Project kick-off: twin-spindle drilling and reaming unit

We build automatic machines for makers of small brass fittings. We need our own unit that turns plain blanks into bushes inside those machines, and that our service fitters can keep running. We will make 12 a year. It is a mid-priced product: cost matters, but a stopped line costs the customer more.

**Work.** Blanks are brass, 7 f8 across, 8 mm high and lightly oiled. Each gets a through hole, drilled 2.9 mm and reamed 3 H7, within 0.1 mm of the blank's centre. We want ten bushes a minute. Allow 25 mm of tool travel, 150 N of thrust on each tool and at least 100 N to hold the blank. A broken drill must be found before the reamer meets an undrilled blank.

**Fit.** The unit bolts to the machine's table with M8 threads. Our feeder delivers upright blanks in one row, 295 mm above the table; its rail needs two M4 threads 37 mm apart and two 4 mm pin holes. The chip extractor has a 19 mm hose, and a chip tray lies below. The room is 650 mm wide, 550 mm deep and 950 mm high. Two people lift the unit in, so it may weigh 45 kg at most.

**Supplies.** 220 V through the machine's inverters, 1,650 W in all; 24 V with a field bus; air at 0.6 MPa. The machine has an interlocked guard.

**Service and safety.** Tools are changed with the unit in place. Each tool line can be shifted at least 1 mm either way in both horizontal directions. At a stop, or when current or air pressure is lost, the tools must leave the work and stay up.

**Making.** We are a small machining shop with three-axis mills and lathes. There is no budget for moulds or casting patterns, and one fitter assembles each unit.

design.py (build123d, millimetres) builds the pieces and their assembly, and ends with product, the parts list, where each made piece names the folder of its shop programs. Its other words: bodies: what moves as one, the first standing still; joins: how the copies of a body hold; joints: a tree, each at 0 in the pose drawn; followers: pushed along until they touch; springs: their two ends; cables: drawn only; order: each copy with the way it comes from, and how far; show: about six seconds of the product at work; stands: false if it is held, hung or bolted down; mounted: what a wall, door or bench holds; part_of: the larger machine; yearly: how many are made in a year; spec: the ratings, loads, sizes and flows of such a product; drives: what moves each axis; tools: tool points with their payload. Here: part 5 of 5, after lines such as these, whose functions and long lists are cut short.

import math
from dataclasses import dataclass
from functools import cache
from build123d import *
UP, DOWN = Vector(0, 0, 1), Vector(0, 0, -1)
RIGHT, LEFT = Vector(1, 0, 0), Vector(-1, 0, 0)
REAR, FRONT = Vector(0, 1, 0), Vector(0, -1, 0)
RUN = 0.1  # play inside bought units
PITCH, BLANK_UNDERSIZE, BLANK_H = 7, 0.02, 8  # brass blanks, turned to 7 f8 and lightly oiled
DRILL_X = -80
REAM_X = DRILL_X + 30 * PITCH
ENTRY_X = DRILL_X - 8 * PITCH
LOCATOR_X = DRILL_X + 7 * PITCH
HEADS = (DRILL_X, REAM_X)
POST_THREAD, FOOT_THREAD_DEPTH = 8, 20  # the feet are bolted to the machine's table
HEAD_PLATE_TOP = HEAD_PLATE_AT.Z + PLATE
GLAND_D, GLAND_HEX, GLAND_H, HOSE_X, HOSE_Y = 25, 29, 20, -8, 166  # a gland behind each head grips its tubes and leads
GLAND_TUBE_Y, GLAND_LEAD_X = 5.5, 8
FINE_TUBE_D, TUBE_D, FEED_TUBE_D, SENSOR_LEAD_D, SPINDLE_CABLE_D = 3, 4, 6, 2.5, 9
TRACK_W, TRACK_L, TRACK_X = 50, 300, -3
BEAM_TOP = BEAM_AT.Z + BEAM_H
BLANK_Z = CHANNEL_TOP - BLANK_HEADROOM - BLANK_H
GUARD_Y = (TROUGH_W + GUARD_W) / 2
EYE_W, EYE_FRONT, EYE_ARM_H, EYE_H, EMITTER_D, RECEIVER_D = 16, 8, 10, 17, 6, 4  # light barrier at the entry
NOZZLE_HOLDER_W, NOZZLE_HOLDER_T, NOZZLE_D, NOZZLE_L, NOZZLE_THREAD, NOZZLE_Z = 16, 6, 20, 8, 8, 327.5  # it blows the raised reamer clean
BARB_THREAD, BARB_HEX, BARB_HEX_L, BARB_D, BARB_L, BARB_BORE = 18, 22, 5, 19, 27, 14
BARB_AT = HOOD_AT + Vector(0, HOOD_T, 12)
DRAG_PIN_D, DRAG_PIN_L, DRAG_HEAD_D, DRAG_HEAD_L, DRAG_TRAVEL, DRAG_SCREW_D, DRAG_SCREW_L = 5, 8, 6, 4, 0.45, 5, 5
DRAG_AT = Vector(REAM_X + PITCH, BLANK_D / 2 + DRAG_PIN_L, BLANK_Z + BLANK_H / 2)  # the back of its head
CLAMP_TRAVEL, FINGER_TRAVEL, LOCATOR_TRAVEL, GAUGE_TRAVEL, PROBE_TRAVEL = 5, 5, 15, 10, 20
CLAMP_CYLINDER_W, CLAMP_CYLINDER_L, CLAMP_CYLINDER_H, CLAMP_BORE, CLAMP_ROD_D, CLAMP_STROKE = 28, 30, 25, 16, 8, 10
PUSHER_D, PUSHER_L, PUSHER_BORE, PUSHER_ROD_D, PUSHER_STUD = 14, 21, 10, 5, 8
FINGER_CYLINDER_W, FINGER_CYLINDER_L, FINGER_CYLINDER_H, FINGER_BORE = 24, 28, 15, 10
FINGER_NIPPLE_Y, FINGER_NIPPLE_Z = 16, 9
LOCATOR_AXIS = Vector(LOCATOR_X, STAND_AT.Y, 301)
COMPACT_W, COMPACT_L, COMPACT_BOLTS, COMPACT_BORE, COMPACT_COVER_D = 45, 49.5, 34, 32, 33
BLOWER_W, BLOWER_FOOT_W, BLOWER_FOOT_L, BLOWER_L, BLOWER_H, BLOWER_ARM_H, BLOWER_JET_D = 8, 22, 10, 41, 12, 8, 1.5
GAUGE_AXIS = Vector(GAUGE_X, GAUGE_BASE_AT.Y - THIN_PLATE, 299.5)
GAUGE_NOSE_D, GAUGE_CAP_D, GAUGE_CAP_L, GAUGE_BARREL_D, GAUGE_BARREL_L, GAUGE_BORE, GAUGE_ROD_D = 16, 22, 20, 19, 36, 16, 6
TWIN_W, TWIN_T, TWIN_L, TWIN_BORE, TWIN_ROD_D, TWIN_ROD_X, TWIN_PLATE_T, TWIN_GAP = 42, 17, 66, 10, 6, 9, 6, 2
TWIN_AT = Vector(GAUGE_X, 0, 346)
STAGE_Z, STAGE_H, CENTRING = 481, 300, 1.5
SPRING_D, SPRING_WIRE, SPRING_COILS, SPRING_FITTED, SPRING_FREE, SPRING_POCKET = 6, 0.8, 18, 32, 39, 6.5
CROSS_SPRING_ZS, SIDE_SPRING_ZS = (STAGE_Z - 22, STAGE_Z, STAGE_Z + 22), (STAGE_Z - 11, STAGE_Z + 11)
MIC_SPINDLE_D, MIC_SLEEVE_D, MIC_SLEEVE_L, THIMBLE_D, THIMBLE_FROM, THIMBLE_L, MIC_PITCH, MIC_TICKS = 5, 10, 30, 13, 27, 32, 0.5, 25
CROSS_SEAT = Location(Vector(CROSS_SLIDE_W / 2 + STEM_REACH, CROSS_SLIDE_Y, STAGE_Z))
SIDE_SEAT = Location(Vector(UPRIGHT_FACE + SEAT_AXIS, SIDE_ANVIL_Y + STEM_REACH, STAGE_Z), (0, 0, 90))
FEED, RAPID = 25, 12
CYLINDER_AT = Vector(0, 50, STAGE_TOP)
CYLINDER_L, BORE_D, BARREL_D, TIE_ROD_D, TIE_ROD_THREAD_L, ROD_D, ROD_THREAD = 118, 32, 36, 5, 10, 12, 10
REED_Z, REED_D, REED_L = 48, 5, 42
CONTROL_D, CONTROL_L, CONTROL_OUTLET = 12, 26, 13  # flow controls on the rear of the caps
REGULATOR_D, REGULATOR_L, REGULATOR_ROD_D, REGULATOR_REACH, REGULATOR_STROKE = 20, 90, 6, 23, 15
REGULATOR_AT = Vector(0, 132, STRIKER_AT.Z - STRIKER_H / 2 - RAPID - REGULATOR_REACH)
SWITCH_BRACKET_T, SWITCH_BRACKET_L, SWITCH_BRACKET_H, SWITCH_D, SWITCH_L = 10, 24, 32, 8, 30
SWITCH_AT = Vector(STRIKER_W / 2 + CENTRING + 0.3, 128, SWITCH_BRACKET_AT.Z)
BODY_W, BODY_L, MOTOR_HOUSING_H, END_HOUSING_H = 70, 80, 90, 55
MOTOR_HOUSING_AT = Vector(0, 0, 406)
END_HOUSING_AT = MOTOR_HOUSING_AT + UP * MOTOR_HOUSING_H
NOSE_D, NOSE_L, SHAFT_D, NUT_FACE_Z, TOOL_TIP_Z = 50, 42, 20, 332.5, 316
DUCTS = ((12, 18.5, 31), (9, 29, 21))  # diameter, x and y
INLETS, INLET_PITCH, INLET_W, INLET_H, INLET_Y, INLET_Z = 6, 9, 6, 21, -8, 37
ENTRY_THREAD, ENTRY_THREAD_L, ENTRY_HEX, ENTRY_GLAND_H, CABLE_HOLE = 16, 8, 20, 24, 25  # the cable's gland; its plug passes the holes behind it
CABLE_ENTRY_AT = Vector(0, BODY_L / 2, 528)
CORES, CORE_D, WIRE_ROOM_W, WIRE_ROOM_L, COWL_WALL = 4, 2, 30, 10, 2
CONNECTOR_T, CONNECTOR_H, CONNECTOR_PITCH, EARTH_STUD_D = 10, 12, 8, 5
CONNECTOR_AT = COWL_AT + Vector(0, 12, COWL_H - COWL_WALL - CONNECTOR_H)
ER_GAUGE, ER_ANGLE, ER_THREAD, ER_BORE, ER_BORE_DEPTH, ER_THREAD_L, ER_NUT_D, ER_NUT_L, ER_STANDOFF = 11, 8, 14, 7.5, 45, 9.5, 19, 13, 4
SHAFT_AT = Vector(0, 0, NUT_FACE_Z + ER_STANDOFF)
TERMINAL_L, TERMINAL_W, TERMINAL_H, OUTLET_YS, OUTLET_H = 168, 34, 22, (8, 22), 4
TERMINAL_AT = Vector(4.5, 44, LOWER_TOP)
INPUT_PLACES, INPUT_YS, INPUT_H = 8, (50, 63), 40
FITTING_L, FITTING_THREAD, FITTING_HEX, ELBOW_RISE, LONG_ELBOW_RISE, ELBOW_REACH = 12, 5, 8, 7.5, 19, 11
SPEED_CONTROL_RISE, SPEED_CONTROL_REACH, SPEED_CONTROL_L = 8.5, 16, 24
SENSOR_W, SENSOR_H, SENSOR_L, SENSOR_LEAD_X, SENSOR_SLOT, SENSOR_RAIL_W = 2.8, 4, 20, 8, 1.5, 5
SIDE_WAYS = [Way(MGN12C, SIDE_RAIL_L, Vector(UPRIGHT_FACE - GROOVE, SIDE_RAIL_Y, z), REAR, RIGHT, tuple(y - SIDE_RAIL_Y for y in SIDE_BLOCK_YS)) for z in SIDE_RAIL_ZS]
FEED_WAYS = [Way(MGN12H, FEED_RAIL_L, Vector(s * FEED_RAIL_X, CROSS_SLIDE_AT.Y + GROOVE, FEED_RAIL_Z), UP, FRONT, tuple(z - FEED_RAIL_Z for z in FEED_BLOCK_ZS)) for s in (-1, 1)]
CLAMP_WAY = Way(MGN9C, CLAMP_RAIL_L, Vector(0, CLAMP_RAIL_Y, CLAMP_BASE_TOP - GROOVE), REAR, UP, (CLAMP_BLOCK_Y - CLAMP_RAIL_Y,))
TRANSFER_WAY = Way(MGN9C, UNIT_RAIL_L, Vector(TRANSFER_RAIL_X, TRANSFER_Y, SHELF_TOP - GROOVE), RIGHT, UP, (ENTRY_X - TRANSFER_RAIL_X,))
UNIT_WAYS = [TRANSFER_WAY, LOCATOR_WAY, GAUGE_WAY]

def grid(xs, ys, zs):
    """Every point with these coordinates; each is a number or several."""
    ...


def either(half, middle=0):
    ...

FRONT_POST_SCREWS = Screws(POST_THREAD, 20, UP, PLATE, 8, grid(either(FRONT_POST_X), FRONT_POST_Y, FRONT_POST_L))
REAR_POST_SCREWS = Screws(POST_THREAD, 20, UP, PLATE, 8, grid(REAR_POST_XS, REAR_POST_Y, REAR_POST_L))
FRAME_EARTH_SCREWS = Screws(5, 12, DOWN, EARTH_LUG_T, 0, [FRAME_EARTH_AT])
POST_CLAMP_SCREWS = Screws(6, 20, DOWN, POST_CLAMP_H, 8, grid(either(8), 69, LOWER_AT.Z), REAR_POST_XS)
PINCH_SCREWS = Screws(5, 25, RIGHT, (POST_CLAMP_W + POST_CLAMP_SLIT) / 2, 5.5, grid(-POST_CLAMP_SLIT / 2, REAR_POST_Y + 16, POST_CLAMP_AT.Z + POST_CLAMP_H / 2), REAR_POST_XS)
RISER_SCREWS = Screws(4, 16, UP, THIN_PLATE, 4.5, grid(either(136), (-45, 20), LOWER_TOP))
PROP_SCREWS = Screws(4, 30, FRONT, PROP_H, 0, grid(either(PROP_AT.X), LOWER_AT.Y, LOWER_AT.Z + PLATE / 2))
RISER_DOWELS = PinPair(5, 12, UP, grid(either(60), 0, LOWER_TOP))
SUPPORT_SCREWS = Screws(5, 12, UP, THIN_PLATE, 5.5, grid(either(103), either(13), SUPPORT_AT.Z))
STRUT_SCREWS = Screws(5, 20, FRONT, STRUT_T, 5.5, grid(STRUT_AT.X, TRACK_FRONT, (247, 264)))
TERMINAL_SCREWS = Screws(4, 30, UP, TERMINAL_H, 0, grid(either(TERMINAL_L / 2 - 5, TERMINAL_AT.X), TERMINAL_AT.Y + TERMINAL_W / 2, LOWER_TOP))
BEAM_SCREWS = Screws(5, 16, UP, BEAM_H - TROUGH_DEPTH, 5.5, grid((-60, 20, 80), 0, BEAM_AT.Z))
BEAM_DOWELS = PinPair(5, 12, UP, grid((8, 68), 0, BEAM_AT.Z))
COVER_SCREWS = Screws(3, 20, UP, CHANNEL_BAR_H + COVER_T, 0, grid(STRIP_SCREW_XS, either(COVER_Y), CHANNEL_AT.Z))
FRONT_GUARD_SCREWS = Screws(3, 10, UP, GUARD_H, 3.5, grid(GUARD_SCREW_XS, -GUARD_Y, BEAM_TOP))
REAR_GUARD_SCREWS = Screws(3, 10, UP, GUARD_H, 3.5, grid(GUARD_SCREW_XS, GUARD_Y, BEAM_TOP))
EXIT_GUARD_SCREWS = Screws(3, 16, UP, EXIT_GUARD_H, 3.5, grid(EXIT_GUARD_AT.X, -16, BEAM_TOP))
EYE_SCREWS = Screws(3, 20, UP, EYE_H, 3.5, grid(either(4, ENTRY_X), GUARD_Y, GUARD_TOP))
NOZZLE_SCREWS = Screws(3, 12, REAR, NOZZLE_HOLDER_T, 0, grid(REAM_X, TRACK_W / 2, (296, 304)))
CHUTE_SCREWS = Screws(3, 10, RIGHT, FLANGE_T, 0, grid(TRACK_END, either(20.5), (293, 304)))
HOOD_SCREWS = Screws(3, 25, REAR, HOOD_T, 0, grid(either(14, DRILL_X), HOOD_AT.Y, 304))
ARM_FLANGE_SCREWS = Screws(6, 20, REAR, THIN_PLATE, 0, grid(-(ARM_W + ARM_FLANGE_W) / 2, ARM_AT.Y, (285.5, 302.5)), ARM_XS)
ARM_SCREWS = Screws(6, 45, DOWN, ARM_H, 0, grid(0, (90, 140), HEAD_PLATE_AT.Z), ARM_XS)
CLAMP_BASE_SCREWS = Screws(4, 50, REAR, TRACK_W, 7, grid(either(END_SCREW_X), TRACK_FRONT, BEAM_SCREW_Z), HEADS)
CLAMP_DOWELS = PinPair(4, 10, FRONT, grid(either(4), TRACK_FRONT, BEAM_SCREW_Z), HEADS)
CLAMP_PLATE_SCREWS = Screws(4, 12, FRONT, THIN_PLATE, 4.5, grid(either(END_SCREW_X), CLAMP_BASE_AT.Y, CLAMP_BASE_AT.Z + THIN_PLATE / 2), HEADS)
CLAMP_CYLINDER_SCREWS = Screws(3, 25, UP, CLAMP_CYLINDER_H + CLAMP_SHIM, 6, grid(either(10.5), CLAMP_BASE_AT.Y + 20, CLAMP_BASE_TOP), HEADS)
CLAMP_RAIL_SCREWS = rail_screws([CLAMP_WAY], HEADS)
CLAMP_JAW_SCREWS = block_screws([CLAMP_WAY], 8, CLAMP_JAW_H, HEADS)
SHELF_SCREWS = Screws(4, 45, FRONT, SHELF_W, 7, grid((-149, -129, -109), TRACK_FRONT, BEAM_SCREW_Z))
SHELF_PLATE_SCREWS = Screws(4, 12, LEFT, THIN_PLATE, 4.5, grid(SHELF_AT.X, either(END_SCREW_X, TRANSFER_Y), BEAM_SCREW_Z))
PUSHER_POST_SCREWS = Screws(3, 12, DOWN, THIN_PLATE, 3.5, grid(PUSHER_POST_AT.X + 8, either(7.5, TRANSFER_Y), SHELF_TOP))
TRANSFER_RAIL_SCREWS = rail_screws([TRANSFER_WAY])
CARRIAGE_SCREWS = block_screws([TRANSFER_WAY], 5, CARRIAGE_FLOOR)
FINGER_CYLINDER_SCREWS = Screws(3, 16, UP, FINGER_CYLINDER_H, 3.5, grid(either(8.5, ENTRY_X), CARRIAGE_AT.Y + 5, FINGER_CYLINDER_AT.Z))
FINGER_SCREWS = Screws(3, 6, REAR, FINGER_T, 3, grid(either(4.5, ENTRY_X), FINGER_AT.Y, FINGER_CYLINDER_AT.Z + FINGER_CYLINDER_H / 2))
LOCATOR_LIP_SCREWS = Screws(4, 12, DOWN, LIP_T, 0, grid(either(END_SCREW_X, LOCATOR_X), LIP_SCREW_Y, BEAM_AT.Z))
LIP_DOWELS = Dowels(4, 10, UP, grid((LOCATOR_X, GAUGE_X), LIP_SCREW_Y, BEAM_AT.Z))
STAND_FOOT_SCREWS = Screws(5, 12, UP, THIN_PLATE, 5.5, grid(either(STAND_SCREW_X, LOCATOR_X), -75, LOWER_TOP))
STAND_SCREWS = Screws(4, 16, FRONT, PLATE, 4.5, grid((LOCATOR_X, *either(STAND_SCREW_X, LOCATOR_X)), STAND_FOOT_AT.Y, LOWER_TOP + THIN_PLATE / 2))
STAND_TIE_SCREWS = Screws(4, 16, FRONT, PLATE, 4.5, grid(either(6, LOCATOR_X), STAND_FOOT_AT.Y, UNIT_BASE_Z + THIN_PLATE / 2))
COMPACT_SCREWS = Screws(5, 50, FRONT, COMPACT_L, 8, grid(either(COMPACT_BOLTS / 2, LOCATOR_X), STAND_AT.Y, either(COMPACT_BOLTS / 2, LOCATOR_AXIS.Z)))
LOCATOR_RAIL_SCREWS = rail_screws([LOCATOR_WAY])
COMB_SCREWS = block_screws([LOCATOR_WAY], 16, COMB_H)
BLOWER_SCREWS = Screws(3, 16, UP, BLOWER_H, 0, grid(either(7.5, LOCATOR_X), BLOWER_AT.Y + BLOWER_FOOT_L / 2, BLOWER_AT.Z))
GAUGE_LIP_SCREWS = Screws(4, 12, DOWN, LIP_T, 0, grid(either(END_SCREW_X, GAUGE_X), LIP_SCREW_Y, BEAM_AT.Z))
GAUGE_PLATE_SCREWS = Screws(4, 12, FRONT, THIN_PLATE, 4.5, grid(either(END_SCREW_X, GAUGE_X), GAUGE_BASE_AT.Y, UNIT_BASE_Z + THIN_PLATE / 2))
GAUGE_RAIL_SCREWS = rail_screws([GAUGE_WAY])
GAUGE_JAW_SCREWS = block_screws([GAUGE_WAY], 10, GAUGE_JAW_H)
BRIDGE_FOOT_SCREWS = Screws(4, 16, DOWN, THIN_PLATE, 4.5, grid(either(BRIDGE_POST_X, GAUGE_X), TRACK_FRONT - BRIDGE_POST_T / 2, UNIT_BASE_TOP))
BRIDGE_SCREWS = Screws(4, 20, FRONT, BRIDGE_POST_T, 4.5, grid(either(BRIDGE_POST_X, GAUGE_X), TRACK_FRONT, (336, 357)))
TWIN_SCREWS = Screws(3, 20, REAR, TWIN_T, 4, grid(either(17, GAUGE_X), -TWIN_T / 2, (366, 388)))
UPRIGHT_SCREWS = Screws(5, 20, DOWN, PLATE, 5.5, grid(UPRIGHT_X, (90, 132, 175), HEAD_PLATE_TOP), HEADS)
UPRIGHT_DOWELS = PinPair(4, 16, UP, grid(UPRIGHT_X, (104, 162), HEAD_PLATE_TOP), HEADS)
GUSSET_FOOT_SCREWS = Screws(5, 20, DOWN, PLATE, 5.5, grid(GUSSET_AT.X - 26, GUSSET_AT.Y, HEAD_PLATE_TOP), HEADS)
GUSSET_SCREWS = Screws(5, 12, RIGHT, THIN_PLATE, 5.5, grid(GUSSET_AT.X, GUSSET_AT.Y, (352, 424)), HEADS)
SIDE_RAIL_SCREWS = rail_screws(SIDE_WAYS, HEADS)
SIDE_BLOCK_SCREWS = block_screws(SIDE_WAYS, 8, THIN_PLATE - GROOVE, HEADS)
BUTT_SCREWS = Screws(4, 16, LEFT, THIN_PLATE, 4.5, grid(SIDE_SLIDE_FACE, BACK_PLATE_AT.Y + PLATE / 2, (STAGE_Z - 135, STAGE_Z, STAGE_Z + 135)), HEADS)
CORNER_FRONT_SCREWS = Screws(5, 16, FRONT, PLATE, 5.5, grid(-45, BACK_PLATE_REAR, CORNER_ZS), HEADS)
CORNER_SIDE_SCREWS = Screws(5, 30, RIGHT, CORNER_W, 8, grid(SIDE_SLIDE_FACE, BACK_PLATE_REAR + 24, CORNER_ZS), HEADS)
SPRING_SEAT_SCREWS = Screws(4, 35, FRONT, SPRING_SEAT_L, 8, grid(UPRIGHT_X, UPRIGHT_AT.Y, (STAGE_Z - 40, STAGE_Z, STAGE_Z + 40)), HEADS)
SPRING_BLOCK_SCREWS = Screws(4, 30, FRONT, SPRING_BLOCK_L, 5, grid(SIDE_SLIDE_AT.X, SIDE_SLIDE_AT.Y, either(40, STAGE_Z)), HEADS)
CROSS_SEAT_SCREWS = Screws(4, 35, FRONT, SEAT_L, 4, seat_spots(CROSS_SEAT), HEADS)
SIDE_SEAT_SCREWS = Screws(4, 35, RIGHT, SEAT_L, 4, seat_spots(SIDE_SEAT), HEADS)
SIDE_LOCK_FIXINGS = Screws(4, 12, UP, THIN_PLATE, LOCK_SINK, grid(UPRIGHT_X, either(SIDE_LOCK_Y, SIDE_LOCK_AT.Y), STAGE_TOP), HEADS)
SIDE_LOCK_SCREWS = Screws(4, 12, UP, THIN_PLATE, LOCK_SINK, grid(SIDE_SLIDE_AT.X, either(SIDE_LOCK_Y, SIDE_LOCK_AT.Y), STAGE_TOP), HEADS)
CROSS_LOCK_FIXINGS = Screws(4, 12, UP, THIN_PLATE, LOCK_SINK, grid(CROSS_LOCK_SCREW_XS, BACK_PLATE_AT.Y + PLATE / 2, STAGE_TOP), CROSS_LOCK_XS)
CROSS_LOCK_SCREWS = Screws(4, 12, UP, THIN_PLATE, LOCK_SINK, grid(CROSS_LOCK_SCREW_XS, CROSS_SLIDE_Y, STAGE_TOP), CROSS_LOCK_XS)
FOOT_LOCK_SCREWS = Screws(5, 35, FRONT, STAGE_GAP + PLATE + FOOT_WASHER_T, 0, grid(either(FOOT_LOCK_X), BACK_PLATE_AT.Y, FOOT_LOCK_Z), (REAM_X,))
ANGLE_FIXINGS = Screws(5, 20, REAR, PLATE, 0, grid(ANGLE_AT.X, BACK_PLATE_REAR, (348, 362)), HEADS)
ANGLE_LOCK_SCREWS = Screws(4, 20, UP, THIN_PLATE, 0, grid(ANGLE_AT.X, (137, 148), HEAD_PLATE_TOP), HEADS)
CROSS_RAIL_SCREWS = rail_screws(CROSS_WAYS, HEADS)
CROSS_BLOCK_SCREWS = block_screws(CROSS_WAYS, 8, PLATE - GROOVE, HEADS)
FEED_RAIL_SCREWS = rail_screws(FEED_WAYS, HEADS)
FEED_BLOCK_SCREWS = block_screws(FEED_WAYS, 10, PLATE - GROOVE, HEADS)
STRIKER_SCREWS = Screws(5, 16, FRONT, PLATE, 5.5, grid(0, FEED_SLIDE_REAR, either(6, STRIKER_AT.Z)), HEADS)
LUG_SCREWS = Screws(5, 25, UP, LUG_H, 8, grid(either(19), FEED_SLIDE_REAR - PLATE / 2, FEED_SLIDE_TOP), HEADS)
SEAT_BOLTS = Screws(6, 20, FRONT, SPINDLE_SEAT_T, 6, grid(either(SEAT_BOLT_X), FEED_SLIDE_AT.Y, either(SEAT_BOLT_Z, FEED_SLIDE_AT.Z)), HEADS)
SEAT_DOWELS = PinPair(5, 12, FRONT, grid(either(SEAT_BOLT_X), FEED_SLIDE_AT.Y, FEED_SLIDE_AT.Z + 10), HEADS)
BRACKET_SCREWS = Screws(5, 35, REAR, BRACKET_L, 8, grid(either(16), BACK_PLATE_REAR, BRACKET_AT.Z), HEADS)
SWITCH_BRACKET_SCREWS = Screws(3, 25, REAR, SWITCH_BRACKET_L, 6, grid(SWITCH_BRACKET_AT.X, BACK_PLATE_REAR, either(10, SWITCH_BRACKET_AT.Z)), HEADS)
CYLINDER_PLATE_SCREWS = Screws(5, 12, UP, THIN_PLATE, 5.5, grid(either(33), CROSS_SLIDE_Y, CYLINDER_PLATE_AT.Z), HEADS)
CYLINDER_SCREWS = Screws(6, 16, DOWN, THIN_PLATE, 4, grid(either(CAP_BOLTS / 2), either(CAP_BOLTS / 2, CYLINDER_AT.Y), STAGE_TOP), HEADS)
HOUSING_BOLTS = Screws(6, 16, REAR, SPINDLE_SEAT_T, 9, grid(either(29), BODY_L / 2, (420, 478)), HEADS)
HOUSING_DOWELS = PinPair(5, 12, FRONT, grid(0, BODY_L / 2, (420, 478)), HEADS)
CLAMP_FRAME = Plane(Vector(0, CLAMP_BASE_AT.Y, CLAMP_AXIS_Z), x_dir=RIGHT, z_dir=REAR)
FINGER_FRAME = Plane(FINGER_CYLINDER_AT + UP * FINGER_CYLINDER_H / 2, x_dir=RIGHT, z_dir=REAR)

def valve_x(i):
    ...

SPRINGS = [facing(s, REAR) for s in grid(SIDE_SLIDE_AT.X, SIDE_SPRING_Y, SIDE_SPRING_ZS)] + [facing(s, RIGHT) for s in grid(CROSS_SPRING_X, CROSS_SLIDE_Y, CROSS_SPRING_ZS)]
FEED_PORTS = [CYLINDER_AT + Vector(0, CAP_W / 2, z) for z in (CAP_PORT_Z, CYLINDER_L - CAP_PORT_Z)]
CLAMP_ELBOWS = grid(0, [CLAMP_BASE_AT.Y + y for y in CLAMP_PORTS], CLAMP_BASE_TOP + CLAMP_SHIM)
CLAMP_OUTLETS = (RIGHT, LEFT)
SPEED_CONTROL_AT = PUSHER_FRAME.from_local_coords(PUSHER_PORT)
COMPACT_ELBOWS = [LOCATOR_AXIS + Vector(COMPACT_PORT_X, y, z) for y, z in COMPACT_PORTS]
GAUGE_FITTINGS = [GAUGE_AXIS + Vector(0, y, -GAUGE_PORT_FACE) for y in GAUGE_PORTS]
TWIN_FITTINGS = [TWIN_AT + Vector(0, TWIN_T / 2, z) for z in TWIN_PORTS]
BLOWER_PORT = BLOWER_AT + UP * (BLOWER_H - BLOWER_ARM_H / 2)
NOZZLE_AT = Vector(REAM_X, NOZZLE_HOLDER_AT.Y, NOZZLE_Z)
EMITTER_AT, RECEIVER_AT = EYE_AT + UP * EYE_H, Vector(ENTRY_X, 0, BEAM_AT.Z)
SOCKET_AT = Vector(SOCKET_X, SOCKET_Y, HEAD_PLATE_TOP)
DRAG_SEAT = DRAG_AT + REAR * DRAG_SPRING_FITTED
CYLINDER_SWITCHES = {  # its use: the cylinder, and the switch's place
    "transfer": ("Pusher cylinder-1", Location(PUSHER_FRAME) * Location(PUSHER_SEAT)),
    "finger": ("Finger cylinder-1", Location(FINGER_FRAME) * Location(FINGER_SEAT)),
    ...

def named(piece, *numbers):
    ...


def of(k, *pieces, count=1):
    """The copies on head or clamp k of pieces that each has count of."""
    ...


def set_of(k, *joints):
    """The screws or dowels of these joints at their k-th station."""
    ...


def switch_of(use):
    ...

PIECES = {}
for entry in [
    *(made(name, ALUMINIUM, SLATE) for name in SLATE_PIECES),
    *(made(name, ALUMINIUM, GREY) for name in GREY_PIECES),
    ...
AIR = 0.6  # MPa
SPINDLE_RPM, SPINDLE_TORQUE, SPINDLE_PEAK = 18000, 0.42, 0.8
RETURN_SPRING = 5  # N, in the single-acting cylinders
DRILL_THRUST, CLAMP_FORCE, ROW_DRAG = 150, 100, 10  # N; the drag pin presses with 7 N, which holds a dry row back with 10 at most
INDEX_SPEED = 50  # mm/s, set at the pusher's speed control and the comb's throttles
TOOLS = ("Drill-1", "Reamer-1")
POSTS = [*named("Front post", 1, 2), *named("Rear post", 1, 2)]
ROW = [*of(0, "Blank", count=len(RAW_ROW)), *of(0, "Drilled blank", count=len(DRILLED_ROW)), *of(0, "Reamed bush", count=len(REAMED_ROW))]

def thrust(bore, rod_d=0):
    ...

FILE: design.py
def slide(name, on, moves, at, axis, low, high, **more):
    return {"name": name, "type": "slide", "on": on, "moves": moves, "at": list(at), "axis": list(axis), "range": [low, high], **more}


def drive(joint, by, rated, speed, peak=None, brake=False):
    return {"joint": joint, "by": by, "rated": rated, "peak": peak or rated, "speed": speed, "brake": brake}


BODIES = {
    "frame": [],
    "carriage": ["Carriage-1", "Unit block-1", "Pusher rod-1", "Finger cylinder-1", switch_of("finger"), *set_of(0, CARRIAGE_SCREWS, FINGER_CYLINDER_SCREWS)],
    "finger": ["Finger-1", "Finger rod-1", *set_of(0, FINGER_SCREWS)],
    "comb": ["Comb-1", "Unit block-2", "Locator rod-1", "Floating joint-3", "Rod nut-5", "Blower-1", "Elbow-3", *set_of(0, COMB_SCREWS, BLOWER_SCREWS)],
    "gauge jaw": ["Gauge jaw-1", "Unit block-3", "Gauge rod-1", "Gauge nut-1", *set_of(0, GAUGE_JAW_SCREWS)],
    "probe": ["Probe-1", "Probe rods-1"],
    "drag pin": ["Drag pin-1"],
    "row": ROW,
}
JOINTS = [
    slide("transfer", "frame", "carriage", TRANSFER_WAY.at, RIGHT, 0, PITCH),
    slide("finger", "carriage", "finger", FINGER_FRAME.origin, REAR, 0, FINGER_TRAVEL),
    slide("locator", "frame", "comb", LOCATOR_AXIS, REAR, 0, LOCATOR_TRAVEL),
    slide("gauge clamp", "frame", "gauge jaw", GAUGE_AXIS, REAR, 0, GAUGE_TRAVEL),  # ends on the blank; with none there, 0.6 further on the beam
    slide("probe", "frame", "probe", TWIN_AT, DOWN, 0, PROBE_TRAVEL),
    slide("drag", "frame", "drag pin", DRAG_AT, FRONT, 0, DRAG_TRAVEL, holds_by="load", after={"row": TRACK_L}),  # it rests on the bushes; only with none there does it reach its shoulder
    slide("row", "frame", "row", (ENTRY_X, 0, BLANK_Z), RIGHT, 0, TRACK_L, comes_out=True),  # the finger moves it a pitch at a time, and each bush drops into the chute
]
DRIVES = [
    drive("transfer", ["Pusher cylinder-1", "Pusher rod-1"], thrust(PUSHER_BORE) - RETURN_SPRING, INDEX_SPEED),
    drive("finger", ["Finger cylinder-1", "Finger rod-1"], thrust(FINGER_BORE) - RETURN_SPRING, 50),
    drive("locator", ["Locator cylinder-1", "Locator rod-1"], thrust(COMPACT_BORE), INDEX_SPEED),
    drive("gauge clamp", ["Gauge cylinder-1", "Gauge rod-1"], thrust(GAUGE_BORE, GAUGE_ROD_D), 80),
    drive("probe", ["Probe cylinder-1", "Probe rods-1"], 2 * thrust(TWIN_BORE), 100),
]
FOLLOWERS = []
SPRING_ENDS = [{"copy": "Drag spring-1", "from": ["frame", list(DRAG_SEAT)], "to": ["drag pin", list(DRAG_AT)]}]
JOINS = [
    ["Chute-1", "Chute flange-1", "weld"],
    ["Chip tube-1", "Riser plate-1", "press"],
    *([pin, "Lower plate-1", "press"] for pin in set_of(0, RISER_DOWELS)),
    *([pin, "Track support-1", "press"] for pin in set_of(0, BEAM_DOWELS)),
    *([pin, "Track beam-1", "press"] for pin in set_of(0, LIP_DOWELS, CLAMP_DOWELS) + set_of(1, CLAMP_DOWELS)),
    *([switch_of(use), cylinder, "clamp"] for use, (cylinder, _) in CYLINDER_SWITCHES.items()),
]

for k, x in enumerate(HEADS):
    n, station = k + 1, RIGHT * x
    side, cross, feed, rotor = f"side stage {n}", f"cross stage {n}", f"feed slide {n}", f"rotor {n}"
    side_thimble, cross_thimble = of(k, "Micrometer thimble", count=2)
    foot_locks = [*named("Lock spacer", 1, 2), *named("Lock washer", 1, 2), *set_of(0, FOOT_LOCK_SCREWS)] if x == REAM_X else []
    BODIES |= {
        side: [*of(k, "Side slide", "Back plate", "Spring block", "Cross lock plate", "Foot angle", "Regulator bracket", "Regulator body", "Regulator nut", "Switch bracket", "Inductive switch", "Switch nut"),
               *of(k, "Side block", count=4), *of(k, "Corner block", "Cross rail", count=2), *of(k, "Micrometer seat", "Micrometer sleeve", "Set screw", count=2)[1::2], *of(k, "Spring", count=5)[2:], *foot_locks,
               *set_of(k, SIDE_BLOCK_SCREWS, BUTT_SCREWS, CORNER_FRONT_SCREWS, CORNER_SIDE_SCREWS, SPRING_BLOCK_SCREWS, CROSS_SEAT_SCREWS, SIDE_LOCK_SCREWS, CROSS_LOCK_FIXINGS, ANGLE_FIXINGS, CROSS_RAIL_SCREWS, BRACKET_SCREWS, SWITCH_BRACKET_SCREWS)],
        cross: [*of(k, "Cross slide", "Cylinder plate", "Cylinder barrel", "Reed switch"), *of(k, "Feed rail", "Cylinder cap", "Flow control", count=2), *of(k, "Cross block", "Tie rod", count=4),
                *set_of(k, CROSS_BLOCK_SCREWS, FEED_RAIL_SCREWS, CYLINDER_PLATE_SCREWS, CYLINDER_SCREWS, CROSS_LOCK_SCREWS)],
        feed: [*of(k, "Feed slide", "Rod lug", "Striker", "Floating joint", "Cylinder rod", "Stroke adjuster", "Spindle seat", "Motor housing", "End housing", "Cowl", "Terminal strip", "Nose", "Spindle gland"),
               *of(k, "Rod nut", count=2), *of(k, "Feed block", count=4),
               *set_of(k, FEED_BLOCK_SCREWS, STRIKER_SCREWS, LUG_SCREWS, SEAT_BOLTS, SEAT_DOWELS, HOUSING_BOLTS, HOUSING_DOWELS)],
        rotor: [*of(k, "Shaft", "Collet", "Collet nut"), TOOLS[k]],
        f"side thimble {n}": [side_thimble],
        f"cross thimble {n}": [cross_thimble],
        f"regulator rod {n}": of(k, "Regulator rod"),
        f"clamp jaw {n}": [*of(k, "Clamp jaw", "Clamp block", "Clamp rod"), *set_of(k, CLAMP_JAW_SCREWS)],
    }
    turns = 360 * CENTRING / MIC_PITCH
    JOINTS += [
        # The stages follow their micrometers only while their lock screws are slack; they work locked
        slide(f"centre y {n}", "frame", side, SIDE_SEAT.position + station, REAR, -CENTRING, CENTRING),
        slide(f"centre x {n}", side, cross, CROSS_SEAT.position + station, RIGHT, -CENTRING, CENTRING),
        {"name": f"micrometer y {n}", "type": "screw", "on": "frame", "moves": f"side thimble {n}", "at": list(SIDE_SEAT.position + station), "axis": list(REAR), "pitch": MIC_PITCH, "range": [-turns, turns]},
        {"name": f"micrometer x {n}", "type": "screw", "on": side, "moves": f"cross thimble {n}", "at": list(CROSS_SEAT.position + station), "axis": list(RIGHT), "pitch": MIC_PITCH, "range": [-turns, turns]},
        slide(f"feed {n}", cross, feed, CYLINDER_AT + station, DOWN, 0, FEED),
        {"name": f"spindle {n}", "type": "hinge", "on": feed, "moves": rotor, "at": list(SHAFT_AT + station), "axis": list(DOWN)},
        slide(f"regulator {n}", side, f"regulator rod {n}", REGULATOR_AT + station, DOWN, 0, REGULATOR_STROKE),
        slide(f"clamp {n}", "frame", f"clamp jaw {n}", CLAMP_FRAME.origin + station, REAR, 0, CLAMP_TRAVEL),  # ends on the blank; with none there, 0.6 further on the beam
    ]
    DRIVES += [
        drive(f"feed {n}", of(k, "Cylinder barrel", "Cylinder rod"), thrust(BORE_D, ROD_D), 100),
        drive(f"spindle {n}", of(k, "Motor housing", "Shaft"), SPINDLE_TORQUE, 6 * SPINDLE_RPM, SPINDLE_PEAK),
        drive(f"clamp {n}", of(k, "Clamp cylinder", "Clamp rod"), thrust(CLAMP_BORE), 50),
    ]
    FOLLOWERS += [
        {"joint": f"centre y {n}", "between": [*of(k, "Side slide"), side_thimble], "toward": 1},
        {"joint": f"centre x {n}", "between": [*of(k, "Cross slide"), cross_thimble], "toward": 1},
        {"joint": f"regulator {n}", "between": of(k, "Regulator rod", "Striker"), "toward": -1},
    ]
    for i, (name, place) in enumerate(zip(of(k, "Spring", count=5), SPRINGS)):
        seated, pushed = ("frame", side) if i < len(SIDE_SPRING_ZS) else (side, cross)
        SPRING_ENDS.append({"copy": name, "from": [seated, list(place.position + station)], "to": [pushed, list((place * Pos(0, 0, SPRING_FITTED)).position + station)]})
    JOINS += [
        [f"Post clamp-{n}", f"Rear post-{n}", "clamp"],
        [f"Reed switch-{n}", of(k, "Tie rod", count=4)[0], "clamp"],
        [f"Collet-{n}", TOOLS[k], "clamp"],  # the nut draws the slit collet shut in its taper, with no screw across the slits
        *([pin, "Head plate-1", "press"] for pin in set_of(k, UPRIGHT_DOWELS)),
        *([pin, f"Feed slide-{n}", "press"] for pin in set_of(k, SEAT_DOWELS)),
        *([pin, f"Spindle seat-{n}", "press"] for pin in set_of(k, HOUSING_DOWELS)),
    ]


# ---- Order of assembly
def put(names, way=None, travel=0):
    return {"put": [names] if isinstance(names, str) else names, **({"from": list(way), "travel": travel} if way else {})}


def drive_in(k, *joints):
    return [put(set_of(k, joint), joint.way, joint.length + joint.lift + 2 if not getattr(joint, "sink", 0) else joint.length + joint.sink + 2) for joint in joints]


def pins(k, joint, way):
    return put(set_of(k, joint), way, joint.length)


def group(name, steps, way, travel):
    return [{"group": name, "steps": steps}, put(f"@{name}", way, travel)]


def switch_step(use):
    return put(switch_of(use), Plane(CYLINDER_SWITCHES[use][1]).z_dir, SENSOR_H)


def spindle_steps(k):
    return [
        put(of(k, "Motor housing", "End housing", "Cowl", "Terminal strip", "Nose", "Shaft")),
        put(of(k, "Spindle gland"), REAR, 12),
        put(of(k, "Collet"), DOWN, 20),
        put(of(k, "Collet nut"), DOWN, 16),
        put(TOOLS[k], DOWN, ER_BORE_DEPTH + ER_STANDOFF),
        *group(f"seat {k + 1}", [put(of(k, "Spindle seat")), pins(k, HOUSING_DOWELS, FRONT)], REAR, 40),
        *drive_in(k, HOUSING_BOLTS),
    ]


def guide_steps(k, rail, block, screws, ways):
    """Rails are screwed down first; then the blocks run on from their ends."""
    way, blocks = ways[0], of(k, block, count=len(ways) * len(ways[0].blocks))
    return [put(of(k, rail, count=len(ways)), way.faces, 15), *drive_in(k, screws), *(put(blocks[i::len(way.blocks)], way.run, way.length + 10) for i in range(len(way.blocks)))]


def head_steps(k):
    n = k + 1
    seats, sleeves, thimbles, set_screws = (of(k, piece, count=2) for piece in ("Micrometer seat", "Micrometer sleeve", "Micrometer thimble", "Set screw"))
    springs, rod_nuts = of(k, "Spring", count=5), of(k, "Rod nut", count=2)
    foot_locks = [put(named("Lock spacer", 1, 2), DOWN, 20), put(named("Lock washer", 1, 2), FRONT, 10), *drive_in(0, FOOT_LOCK_SCREWS)]
    return [
        put(of(k, "Upright")),
        put(of(k, "Gusset"), LEFT, 20),
        *drive_in(k, GUSSET_SCREWS),
        *guide_steps(k, "Side rail", "Side block", SIDE_RAIL_SCREWS, SIDE_WAYS),
        put(seats[0], RIGHT, 20),
        *drive_in(k, SIDE_SEAT_SCREWS),
        *group(f"angle {n}", [put(of(k, "Back plate")), put(of(k, "Side slide"), LEFT, 20), *drive_in(k, BUTT_SCREWS), put(of(k, "Corner block", count=2), REAR, 60), *drive_in(k, CORNER_SIDE_SCREWS, CORNER_FRONT_SCREWS)], RIGHT, 40),
        *drive_in(k, SIDE_BLOCK_SCREWS),
        put([sleeves[0], thimbles[0]], REAR, 25),
        put(set_screws[0], RIGHT, 15),
        put(of(k, "Spring block"), FRONT, 20),
        *drive_in(k, SPRING_BLOCK_SCREWS),
        put(springs[:2], FRONT, 15),
        put(of(k, "Spring seat"), FRONT, 40),
        *drive_in(k, SPRING_SEAT_SCREWS),
        put(springs[2:], RIGHT, 15),
        put(of(k, "Cross rail", count=2), FRONT, 15),
        *drive_in(k, CROSS_RAIL_SCREWS),
        *group(f"cross slide {n}", [put(of(k, "Cross slide")), put(of(k, "Cross block", count=4), REAR, 15), *drive_in(k, CROSS_BLOCK_SCREWS)], RIGHT, 110),
        put(seats[1], FRONT, 35),
        *drive_in(k, CROSS_SEAT_SCREWS),
        put([sleeves[1], thimbles[1]], RIGHT, 25),
        put(set_screws[1], FRONT, 15),
        *(foot_locks if HEADS[k] == REAM_X else []),
        *guide_steps(k, "Feed rail", "Feed block", FEED_RAIL_SCREWS, FEED_WAYS),
        *group(f"feed slide {n}", [put(of(k, "Feed slide")), put(of(k, "Striker"), REAR, 15), *drive_in(k, STRIKER_SCREWS), put(of(k, "Rod lug"), UP, 15), *drive_in(k, LUG_SCREWS), pins(k, SEAT_DOWELS, FRONT)], FRONT, 85),
        *drive_in(k, FEED_BLOCK_SCREWS),
        put(of(k, "Floating joint"), UP, 15),
        *group(f"feed cylinder {n}", [
            put([*of(k, "Cylinder barrel", "Cylinder rod"), *of(k, "Cylinder cap", count=2), *of(k, "Tie rod", count=4)]),
            put(of(k, "Stroke adjuster"), UP, 55),
            put(rod_nuts[1], UP, 12),
            put(of(k, "Flow control", count=2), REAR, 10),
            put(of(k, "Reed switch"), FRONT, 20),
            put(of(k, "Cylinder plate"), DOWN, 45),
            *drive_in(k, CYLINDER_SCREWS),
            put(rod_nuts[0], DOWN, 22),
        ], UP, 45),
        *drive_in(k, CYLINDER_PLATE_SCREWS),
        *group(f"spindle {n}", spindle_steps(k), FRONT, 45),
        *drive_in(k, SEAT_BOLTS),
        *group(f"regulator {n}", [put(of(k, "Regulator bracket")), put(of(k, "Regulator body", "Regulator rod"), DOWN, 55), put(of(k, "Regulator nut"), UP, 40)], REAR, 40),
        *drive_in(k, BRACKET_SCREWS),
        put(of(k, "Switch bracket"), REAR, 20),
        *drive_in(k, SWITCH_BRACKET_SCREWS),
        put(of(k, "Inductive switch"), RIGHT, 22),
        put(of(k, "Switch nut"), RIGHT, 16),
        put(of(k, "Side lock plate"), UP, 15),
        *drive_in(k, SIDE_LOCK_FIXINGS, SIDE_LOCK_SCREWS),
        put(of(k, "Cross lock plate"), REAR, 40),
        *drive_in(k, CROSS_LOCK_FIXINGS, CROSS_LOCK_SCREWS),
    ]


def mounting_steps(k):
    return [
        pins(k, UPRIGHT_DOWELS, UP),
        *group(f"head {k + 1}", head_steps(k), UP, 40),
        *drive_in(k, UPRIGHT_SCREWS, GUSSET_FOOT_SCREWS),
        put(of(k, "Foot angle"), UP, 25),
        *drive_in(k, ANGLE_FIXINGS, ANGLE_LOCK_SCREWS),
    ]


def clamp_steps(k):
    return [
        pins(k, CLAMP_DOWELS, FRONT),
        *group(f"clamp {k + 1}", [
            put(of(k, "Clamp base")),
            *guide_steps(k, "Clamp rail", "Clamp block", CLAMP_RAIL_SCREWS, [CLAMP_WAY]),
            put(of(k, "Clamp jaw"), UP, 15),
            *drive_in(k, CLAMP_JAW_SCREWS),
            put(of(k, "Shim", count=2), UP, 10),
            put(of(k, "Clamp cylinder", "Clamp rod"), FRONT, 45),
            *drive_in(k, CLAMP_CYLINDER_SCREWS),
            put(of(k, "End plate"), FRONT, 12),
            *drive_in(k, CLAMP_PLATE_SCREWS),
            put(of(k, "Long elbow", count=2), DOWN, 18),
            switch_step(f"clamp {k + 1}"),
        ], FRONT, 30),
        *drive_in(k, CLAMP_BASE_SCREWS),
    ]


def unit_steps(i, screws, end):
    way = UNIT_WAYS[i]
    return [put(of(i, "Unit rail"), UP, 15), *drive_in(0, screws), put(of(i, "Unit block"), end, way.length)]


ORDER = [
    put(POSTS),
    put(named("Post clamp", 1, 2), UP, 125),
    put("Lower plate-1", UP, 20),
    *drive_in(0, FRONT_POST_SCREWS, POST_CLAMP_SCREWS, PINCH_SCREWS),
    *drive_in(1, POST_CLAMP_SCREWS, PINCH_SCREWS),
    put(named("Head prop", 1, 2), FRONT, 15),
    *drive_in(0, PROP_SCREWS),
    pins(0, RISER_DOWELS, UP),
    *group("riser", [put("Riser plate-1"), put("Chip tube-1", DOWN, 60)], UP, 15),
    *drive_in(0, RISER_SCREWS),
    put("Valve terminal-1", UP, 20),
    *drive_in(0, TERMINAL_SCREWS),
    put("Stand foot-1", UP, 15),
    *drive_in(0, STAND_FOOT_SCREWS),
    put("Track support-1", UP, 15),
    *drive_in(0, SUPPORT_SCREWS),
    put("Strut-1", FRONT, 15),
    *drive_in(0, STRUT_SCREWS),
    pins(0, BEAM_DOWELS, UP),
    *group("beam", [
        put("Track beam-1"),
        put("Light receiver-1", DOWN, 20),
        pins(0, LIP_DOWELS, DOWN),
        put(["Locator base-1", "Gauge base-1"], DOWN, 15),
        *drive_in(0, LOCATOR_LIP_SCREWS, GAUGE_LIP_SCREWS),
        put(named("Bridge post", 1, 2), UP, 30),
        *drive_in(0, BRIDGE_FOOT_SCREWS),
    ], UP, 20),
    *drive_in(0, BEAM_SCREWS),
    *group("channel", [put("Channel bar-1"), put("Drag pin-1", REAR, 12)], UP, 25),
    *(put(ROW[i::2], UP, 20) for i in range(2)),  # in use the machine's feeder pushes them in at the entry
    put(named("Cover strip", 1, 2), UP, 15),
    *drive_in(0, COVER_SCREWS),
    put("Drag spring-1", REAR, 16),
    put("Drag screw-1", REAR, 8),
    put(["Front guard-1", "Rear guard-1"], UP, 15),
    put("Exit guard-1", UP, 15),
    *drive_in(0, FRONT_GUARD_SCREWS, REAR_GUARD_SCREWS, EXIT_GUARD_SCREWS),
    *group("eye", [put("Eye bracket-1"), put("Light emitter-1", UP, 22), put("Emitter nut-1", DOWN, 14)], UP, 15),
    *drive_in(0, EYE_SCREWS),
    *group("nozzle", [put("Nozzle holder-1"), put("Air nozzle-1", FRONT, 16)], REAR, 15),
    *drive_in(0, NOZZLE_SCREWS),
    *group("chute", [put("Chute flange-1"), put("Chute-1", RIGHT, 15)], RIGHT, 15),
    *drive_in(0, CHUTE_SCREWS),
    *group("transfer", [
        put("Shelf-1"),
        *unit_steps(0, TRANSFER_RAIL_SCREWS, LEFT),
        put("Carriage-1", UP, 15),
        *drive_in(0, CARRIAGE_SCREWS),
        *group("finger", [put(["Finger cylinder-1", "Finger rod-1"]), put("Finger-1", REAR, 10), *drive_in(0, FINGER_SCREWS), switch_step("finger")], UP, 20),
        *drive_in(0, FINGER_CYLINDER_SCREWS),
        *group("pusher", [put("Pusher post-1"), put(["Pusher cylinder-1", "Pusher rod-1"], RIGHT, 10), put("Pusher nut-1", LEFT, 8), put("Speed control-1", REAR, 8), switch_step("transfer")], LEFT, 12),
        *drive_in(0, PUSHER_POST_SCREWS),
        put("End plate-3", LEFT, 12),
        *drive_in(0, SHELF_PLATE_SCREWS),
    ], FRONT, 30),
    *drive_in(0, SHELF_SCREWS),
    *clamp_steps(0),
    *clamp_steps(1),
    *group("hood", [put("Chip hood-1"), put("Hose barb-1", REAR, 12)], REAR, 15),
    *drive_in(0, HOOD_SCREWS),
    *unit_steps(1, LOCATOR_RAIL_SCREWS, FRONT),
    *group("comb", [put("Comb-1"), put("Blower-1", UP, 12), *drive_in(0, BLOWER_SCREWS), put("Floating joint-3", FRONT, 15)], FRONT, 60),
    *drive_in(0, COMB_SCREWS),
    put("Elbow-3", FRONT, 8),
    put("Stand-1", FRONT, 15),
    *drive_in(0, STAND_SCREWS, STAND_TIE_SCREWS),
    *group("locator cylinder", [put(["Locator cylinder-1", "Locator rod-1"]), put("Rod nut-5", REAR, 22), put(named("Elbow", 1, 2), LEFT, 8), switch_step("locator")], FRONT, 40),
    *drive_in(0, COMPACT_SCREWS),
    *unit_steps(2, GAUGE_RAIL_SCREWS, FRONT),
    put("Gauge jaw-1", FRONT, 60),
    *drive_in(0, GAUGE_JAW_SCREWS),
    *group("gauge cylinder", [put(["Gauge cylinder-1", "Gauge rod-1"]), put("Gauge plate-1", REAR, 55), put("Nose nut-1", REAR, 45), put("Gauge nut-1", REAR, 15), put(named("Fitting", 3, 4), DOWN, 8), switch_step("gauge")], FRONT, 20),
    *drive_in(0, GAUGE_PLATE_SCREWS),
    *group("probe", [put("Bridge plate-1"), put(["Probe cylinder-1", "Probe rods-1"], REAR, 15), *drive_in(0, TWIN_SCREWS), put("Probe-1", DOWN, 10), put(named("Fitting", 1, 2), REAR, 8), switch_step("probe")], UP, 50),
    *drive_in(0, BRIDGE_SCREWS),
    *group("head plate", [put("Head plate-1"), put(named("Tie arm", 1, 2), DOWN, 15), *drive_in(0, ARM_SCREWS), *drive_in(1, ARM_SCREWS)], UP, 50),
    *drive_in(0, ARM_FLANGE_SCREWS),
    *drive_in(1, ARM_FLANGE_SCREWS),
    *drive_in(0, REAR_POST_SCREWS),
    put([*named("Spindle socket", 1, 2), *named("Gland", 1, 2)], UP, 25),
    put("Frame earth lug-1", DOWN, 10),
    *drive_in(0, FRAME_EARTH_SCREWS),
    *mounting_steps(0),
    *mounting_steps(1),
]

# ---- Cables and tubes
# The cabinet holds the PLC, two inverters, the 24 V supply, the fuses, the safety and standstill relays and the air supply with its dump valve and pressure
# switch. It is left out, with the chip extractor and the machine's interlocked guard, without which the unit must not run: the jaws, the
# tools and the stroke adjusters are open.
#   220 V, 3 phases, 0 to 300 Hz, 4 A (8 A peak), from an inverter for each spindle (10 A breaker, overload trip at 4 A, draw capped at 700 W): spindle socket,
#     spindle cable (4 x 0.75 mm2 and a pair, screened, for flexing), gland, the spindle's terminal box. The pair leads the winding's
#     thermistor to the inverter, which trips when it is hot. No 24 V runs in this cable: the fan sits on the shaft.
#   Earth: through the spindle cable to the earth stud in each terminal box; the machine's earth wire ends in the frame's lug.
#   24 V 1.5 A (2 A fuse) and the field bus: M12 plug of the valve terminal. Its inputs feed and read, with 0.02 A each, the light barrier (emitter
#     and receiver), both reed switches (depth reached), both inductive switches (head raised) and the seven cylinder switches (two signals each).
#     The heads feed only when the index is complete and the clamps stand on blanks; the row moves only when heads and probe are up and the jaws open.
#   Air at 0.6 MPa, 80 l/min: inlet of the valve terminal, 0.04 A a coil. The transfer's place holds two 3/2 valves, one for the pusher and one
#     for the finger; the blower and the nozzle have a 3/2 valve each. The feeds and the probe have 5/2 valves whose springs lift them; the
#     clamps, the comb and the gauge jaw have two-coil 5/2 valves, which stay as they are without current. Exhaust throttles set the speeds.
#   The stop button, the guard's switch and the pressure switch (0.55 MPa) stop in category 1. The safety relay at once cuts all the coils:
#     the heads reverse and are up in 0.3 s, while the spindles turn and the clamps hold. After 0.5 s it takes the torque off both inverters
#     and dumps the air. A pilot check valve with a hand bleed, in the lifting line only, then keeps each head up; the line above the piston is vented.
#     After a stop or a loss of supply nothing starts again until the safety relay has been reset by hand.
#     A spring keeps the guard's lock shut; the standstill relay releases it when both spindles are at rest.
BEND = 3.2  # radius of a bend, in diameters
TUBE, LEAD, RED_LEAD, EARTH_LEAD = "#5a5b6e plastic", "black rubber", "#b01818 rubber", "green and yellow plastic"
VALVE_USES = ["transfer", "clamp 1", "feed 1", "locator", "blower", "feed 2", "probe", "gauge", "nozzle", "clamp 2"]
INPUT_USES = [  # the front row and the rear row
    ["finger", "clamp 1", "receiver", "locator", "emitter", None, "probe", "gauge"],
    ["transfer", "reed 1", "raised 1", None, None, "raised 2", "reed 2", "clamp 2"],
]
WINDOW_LEVELS = (261, 266)  # of a valve's front and rear tube
LEAD_LEVEL, UPPER_LEAD_LEVEL, HOSE_LEVELS, HIGH_LEVEL = 270.5, 276, (291, 283), 300  # the runs cross each other at these heights
FEEDER_SIDE = -19  # the transfer's tubes and leads drop here, and pass under the feeder's rail


def cable(d, finish, *runs):
    """A cable along straight lines with round corners; each run is a body and the corners that move with it."""
    bodies, corners = zip(*[(body, Vector(c)) for body, *points in runs for c in points])
    ways = [(b - a).normalized() for a, b in zip(corners, corners[1:])]
    through = [(bodies[0], corners[0], ways[0])]
    for body, corner, before, after in zip(bodies[1:], corners[1:], ways, ways[1:]):
        reach = BEND * d * math.tan(math.radians(before.get_angle(after)) / 2)
        through += [(body, corner - before * reach, before), (body, corner + after * reach, after)]
    through.append((bodies[-1], corners[-1], ways[-1]))
    return {"d": d, "finish": finish, "through": [[body, list(at), list(way)] for body, at, way in through]}


def into_valve(use, outlet, level):
    """The last corner and the end of a tube that drops into a valve's front or rear outlet."""
    at = TERMINAL_AT + Vector(valve_x(VALVE_USES.index(use)), OUTLET_YS[outlet], TERMINAL_H + OUTLET_H)
    return Vector(at.X, at.Y, level), at


def into_input(use, level=LEAD_LEVEL):
    at = next(TERMINAL_AT + Vector(valve_x(uses.index(use)), y, INPUT_H) for uses, y in zip(INPUT_USES, INPUT_YS) if use in uses)
    return Vector(at.X, at.Y, level), at


def through_window(use, outlet, y):
    """From y in front of the track's support, straight through it to the valve."""
    corner, end = into_valve(use, outlet, WINDOW_LEVELS[outlet])
    return Vector(corner.X, y, corner.Z), corner, end


def out_of(mouth, way, length):
    return mouth, mouth + way * length


def elbow_mouth(port, way, outlet, rise=ELBOW_RISE):
    return port + way * rise + outlet * ELBOW_REACH


def from_switch(use, length):
    """The start of a cylinder switch's lead, and its first corner."""
    place = Plane(CYLINDER_SWITCHES[use][1])
    return out_of(place.from_local_coords((SENSOR_LEAD_X, 0, SENSOR_H)), place.z_dir, length)


def then_down(start, corner, level=LEAD_LEVEL):
    return start, corner, Vector(corner.X, corner.Y, level)

def fixture_tubes():
    clamp_1, clamp_2 = ([elbow_mouth(s + RIGHT * x, DOWN, way, LONG_ELBOW_RISE) for s in CLAMP_ELBOWS] for x, way in zip(HEADS, CLAMP_OUTLETS))
    locator = [elbow_mouth(s, LEFT, REAR) for s in COMPACT_ELBOWS]
    pusher = SPEED_CONTROL_AT + REAR * SPEED_CONTROL_RISE + LEFT * SPEED_CONTROL_REACH
    finger = FINGER_FRAME.from_local_coords((-FINGER_CYLINDER_W / 2 - 3, FINGER_CYLINDER_H / 2 - FINGER_NIPPLE_Z, FINGER_NIPPLE_Y))
    blower, nozzle = elbow_mouth(BLOWER_PORT, FRONT, RIGHT), NOZZLE_AT + REAR * (NOZZLE_HOLDER_T + 6)
    low, high = WINDOW_LEVELS
    return [
        cable(FINE_TUBE_D, TUBE, ("frame", *out_of(pusher, LEFT, 10), *grid(pusher.X - 10, FEEDER_SIDE, (293, low)), *into_valve("transfer", 0, low))),
        cable(FINE_TUBE_D, TUBE, ("carriage", *out_of(finger, LEFT, 12)), ("frame", *grid(-166, FEEDER_SIDE, (324, high)), *into_valve("transfer", 1, high))),
        cable(TUBE_D, TUBE, ("frame", *out_of(clamp_1[0], RIGHT, 19), (-46, -78, low - 2), *through_window("clamp 1", 0, -56))),
        cable(TUBE_D, TUBE, ("frame", *out_of(clamp_1[1], RIGHT, 13), *through_window("clamp 1", 1, -58))),
        cable(TUBE_D, TUBE, ("frame", *out_of(locator[0], REAR, 30), (-62, -130, low), *through_window("locator", 0, -100))),
        cable(TUBE_D, TUBE, ("frame", *out_of(locator[1], REAR, 12), (-54, -118, high + 1), *through_window("locator", 1, -92))),
        cable(TUBE_D, TUBE, ("comb", *out_of(blower, RIGHT, 20)), ("frame", (0, -72, low), *through_window("blower", 0, -45))),
        *(cable(TUBE_D, TUBE, ("frame", *out_of(port + DOWN * FITTING_L, DOWN, 20 - 6 * i), *through_window("gauge", i, -50))) for i, port in enumerate(GAUGE_FITTINGS)),
        *(cable(TUBE_D, TUBE, ("frame", *out_of(port + REAR * FITTING_L, REAR, 16 + 13 * i), *into_valve("probe", i, HIGH_LEVEL))) for i, port in enumerate(TWIN_FITTINGS)),
        cable(TUBE_D, TUBE, ("frame", *out_of(clamp_2[0], LEFT, 20), (99, 52, low), *into_valve("clamp 2", 0, low))),
        cable(TUBE_D, TUBE, ("frame", *out_of(clamp_2[1], LEFT, 13), (106, 66, high), *into_valve("clamp 2", 1, high))),
        cable(TUBE_D, TUBE, ("frame", *out_of(nozzle, REAR, 15), *into_valve("nozzle", 0, NOZZLE_Z))),
    ]


def fixture_leads():
    def lead(*corners, finish=LEAD):
        return cable(SENSOR_LEAD_D, finish, ("frame", *corners))

    return [
        lead(*out_of(RECEIVER_AT + DOWN * 3, DOWN, 33), (ENTRY_X, 33, 243), *grid(-26, 33, (243, LEAD_LEVEL)), (-26, 80, LEAD_LEVEL), *into_input("receiver"), finish=RED_LEAD),
        lead(*out_of(EMITTER_AT + UP * EYE_H, UP, 9), *grid(ENTRY_X, 50, (EMITTER_AT.Z + EYE_H + 9, 238)), (-100, 39, 238), *grid(4.5, 39, (238, LEAD_LEVEL)), (4.5, 80, LEAD_LEVEL), *into_input("emitter")),
        lead(*from_switch("transfer", 8), *grid(-184, FEEDER_SIDE, (314, LEAD_LEVEL)), *into_input("transfer")),
        cable(SENSOR_LEAD_D, LEAD, ("carriage", *from_switch("finger", 8)), ("frame", *grid(-161, FEEDER_SIDE, (324, LEAD_LEVEL)), *into_input("finger"))),
        lead(*then_down(*from_switch("clamp 1", 8.5), 281), (-55, -60, 281), (-48, -42, LEAD_LEVEL), *into_input("clamp 1")),
        lead(*then_down(*from_switch("clamp 2", 20)), (93.5, 36, LEAD_LEVEL), (60, 76, LEAD_LEVEL), *into_input("clamp 2")),
        lead(*then_down(*from_switch("locator", 9)), (2, -135, LEAD_LEVEL), *grid(-10.5, (-110, 78), LEAD_LEVEL), *into_input("locator")),
        lead(*from_switch("gauge", 15), *grid(48.5, (-138, 40), 268), (48.5, 78, LEAD_LEVEL), *into_input("gauge")),
        lead(*from_switch("probe", 18), (20, 72, HIGH_LEVEL), *into_input("probe", HIGH_LEVEL)),
    ]


def head_cables(k):
    n, station = k + 1, RIGHT * HEADS[k]
    side, cross, feed = f"side stage {n}", f"cross stage {n}", f"feed slide {n}"
    entry, socket = CABLE_ENTRY_AT + FRONT * (ENTRY_THREAD_L + 1) + station, SOCKET_AT + UP * 22 + station
    reed, switch = CYLINDER_AT + Vector(-26, -12, REED_Z) + station, SWITCH_AT + RIGHT * SWITCH_L + station

    def down_the_hole(x, y, level):
        """Through the head plate, in one of the gland's holes."""
        return [station + Vector(HOSE_X + x, HOSE_Y + y, z) for z in (HEAD_PLATE_TOP + 40, level)]

    def from_behind(use, level):
        corner, end = into_input(use, level)
        return Vector(corner.X, HOSE_Y, level), corner, end

    def core(i):
        """From the end of the spindle cable's sheath to its terminal; the last is the earth."""
        place = i - (CORES - 1) / 2
        start, terminal = entry + RIGHT * (place * (CORE_D + RUN)), CONNECTOR_AT + station + RIGHT * (place * CONNECTOR_PITCH)
        return cable(CORE_D, LEAD if i < CORES - 1 else EARTH_LEAD, (feed, start, (start.X, terminal.Y, start.Z), terminal + DOWN * CONNECTOR_H, terminal))

    tubes = []
    for i, (port, way) in enumerate(zip(FEED_PORTS, (UP, DOWN))):
        mouth, bend = out_of(port + REAR * CONTROL_OUTLET + way * CONTROL_OUTLET + station, way, 20)
        loop = station + Vector(HOSE_X, HOSE_Y + 12 * i + 4, bend.Z)
        above, below = down_the_hole(0, either(GLAND_TUBE_Y)[i], HOSE_LEVELS[i])
        corner, valve = into_valve(f"feed {n}", i, HOSE_LEVELS[i])
        tubes.append(cable(FEED_TUBE_D, TUBE, (cross, mouth, bend, loop), ("frame", above, below, (valve.X, below.Y, below.Z), corner, valve)))
    reed_level, switch_level = (LEAD_LEVEL, UPPER_LEAD_LEVEL) if station.X < 0 else (UPPER_LEAD_LEVEL, LEAD_LEVEL)
    return [
        *tubes,
        cable(SPINDLE_CABLE_D, LEAD, (feed, *out_of(entry, REAR, 130)), ("frame", socket + Vector(8, 24, 110), socket + UP * 40, socket)),
        *map(core, range(CORES)),
        cable(SENSOR_LEAD_D, LEAD, (cross, *out_of(reed, REAR, 30), station + Vector(-16, 110, reed.Z), station + Vector(-18, HOSE_Y, reed.Z - 20)), ("frame", *down_the_hole(-GLAND_LEAD_X, 0, reed_level), *from_behind(f"reed {n}", reed_level))),
        cable(SENSOR_LEAD_D, LEAD, (side, *out_of(switch, RIGHT, 10), switch + Vector(10, 20, -40)), ("frame", *down_the_hole(GLAND_LEAD_X, 0, switch_level), *from_behind(f"raised {n}", switch_level))),
    ]


CABLES = [*fixture_tubes(), *fixture_leads(), *head_cables(0), *head_cables(1)]

product = {
    "name": "Twin-spindle drilling and reaming unit",
    "yearly": 12,
    "part_of": "automatic drilling and reaming machine",
    "stands": False,
    "mounted": POSTS,
    "pieces": PIECES,
    "bodies": BODIES,
    "joins": JOINS,
    "joints": JOINTS,
    "drives": DRIVES,
    "followers": FOLLOWERS,
    "springs": SPRING_ENDS,
    "tools": [{"on": tool, "at": [x, 0, TOOL_TIP_Z], "payload_kg": 0.05} for tool, x in zip(TOOLS, HEADS)],
    "cables": CABLES,
    "order": ORDER,
    "show": [
        {"move": {"clamp 1": CLAMP_TRAVEL, "clamp 2": CLAMP_TRAVEL, "gauge clamp": GAUGE_TRAVEL, "locator": LOCATOR_TRAVEL}, "seconds": 0.6},
        {"move": {"feed 1": RAPID, "feed 2": RAPID, "spindle 1": 720, "spindle 2": 360}, "seconds": 0.6, "steady": True},
        {"move": {"feed 1": FEED, "feed 2": FEED, "probe": PROBE_TRAVEL, "spindle 1": 2880, "spindle 2": 1440}, "seconds": 1.8, "steady": True},
        {"move": {"feed 1": 0, "feed 2": 0, "probe": 0, "spindle 1": 3600, "spindle 2": 1800}, "seconds": 0.8},
        {"move": {"finger": FINGER_TRAVEL}, "seconds": 0.3},
        {"move": {"clamp 1": 0, "clamp 2": 0, "gauge clamp": 0, "locator": 0}, "seconds": 0.4},
        {"move": {"transfer": PITCH, "row": PITCH}, "seconds": 0.5},
        {"move": {"locator": LOCATOR_TRAVEL}, "seconds": 0.4},
        {"move": {"finger": 0}, "seconds": 0.3},
        {"move": {"transfer": 0}, "seconds": 0.4},
    ],
    "spec": {
        "size": [580, None, 835],
        "grams": 36000,
        "volts": 220,
        "watts": 1650,
        "mates": [[post, f"M{POST_THREAD}"] for post in POSTS],
        "flows": [
            {"of": "air", "bar": 10 * AIR, "in": list(BLOWER_PORT + REAR * 8), "out": [LOCATOR_X, -LOCATOR_TRAVEL, BLOWER_PORT.Z - BLOWER_ARM_H / 2 + 0.5], "bore": BLOWER_JET_D},
            {"of": "air", "bar": 0, "in": [DRILL_X, GUARD_Y, BEAM_TOP], "out": list(BARB_AT + REAR * (BARB_L - 1)), "bore": 5},
            *({"of": "air", "bar": 0, "in": list(END_HOUSING_AT + Vector(x + BODY_W / 2 - 1, INLET_Y + INLET_PITCH / 2, INLET_Z)), "out": list(MOTOR_HOUSING_AT + Vector(x + DUCTS[0][1], DUCTS[0][2], 1)), "bore": 4} for x in HEADS),
        ],
        "work": [
            *({"drive": f"feed {n}", "by": "fluid", "out": f"feed {n}", "travel": FEED, "newtons": DRILL_THRUST, "rated": thrust(BORE_D, ROD_D)} for n in (1, 2)),
            *({"drive": f"clamp {n}", "by": "fluid", "out": f"clamp {n}", "travel": CLAMP_TRAVEL, "newtons": CLAMP_FORCE, "rated": thrust(CLAMP_BORE)} for n in (1, 2)),
            {"drive": "transfer", "by": "fluid", "out": "transfer", "travel": PITCH, "newtons": ROW_DRAG, "rated": thrust(PUSHER_BORE) - RETURN_SPRING},
        ],
        "loads": [
            *({"on": f"Collet nut-{k + 1}", "newtons": DRILL_THRUST, "way": list(UP), "at": [x, 0, NUT_FACE_Z]} for k, x in enumerate(HEADS)),
            *({"on": "Channel bar-1", "newtons": DRILL_THRUST, "way": list(DOWN), "at": [x, 0, BLANK_Z]} for x in HEADS),
        ],
    },
}
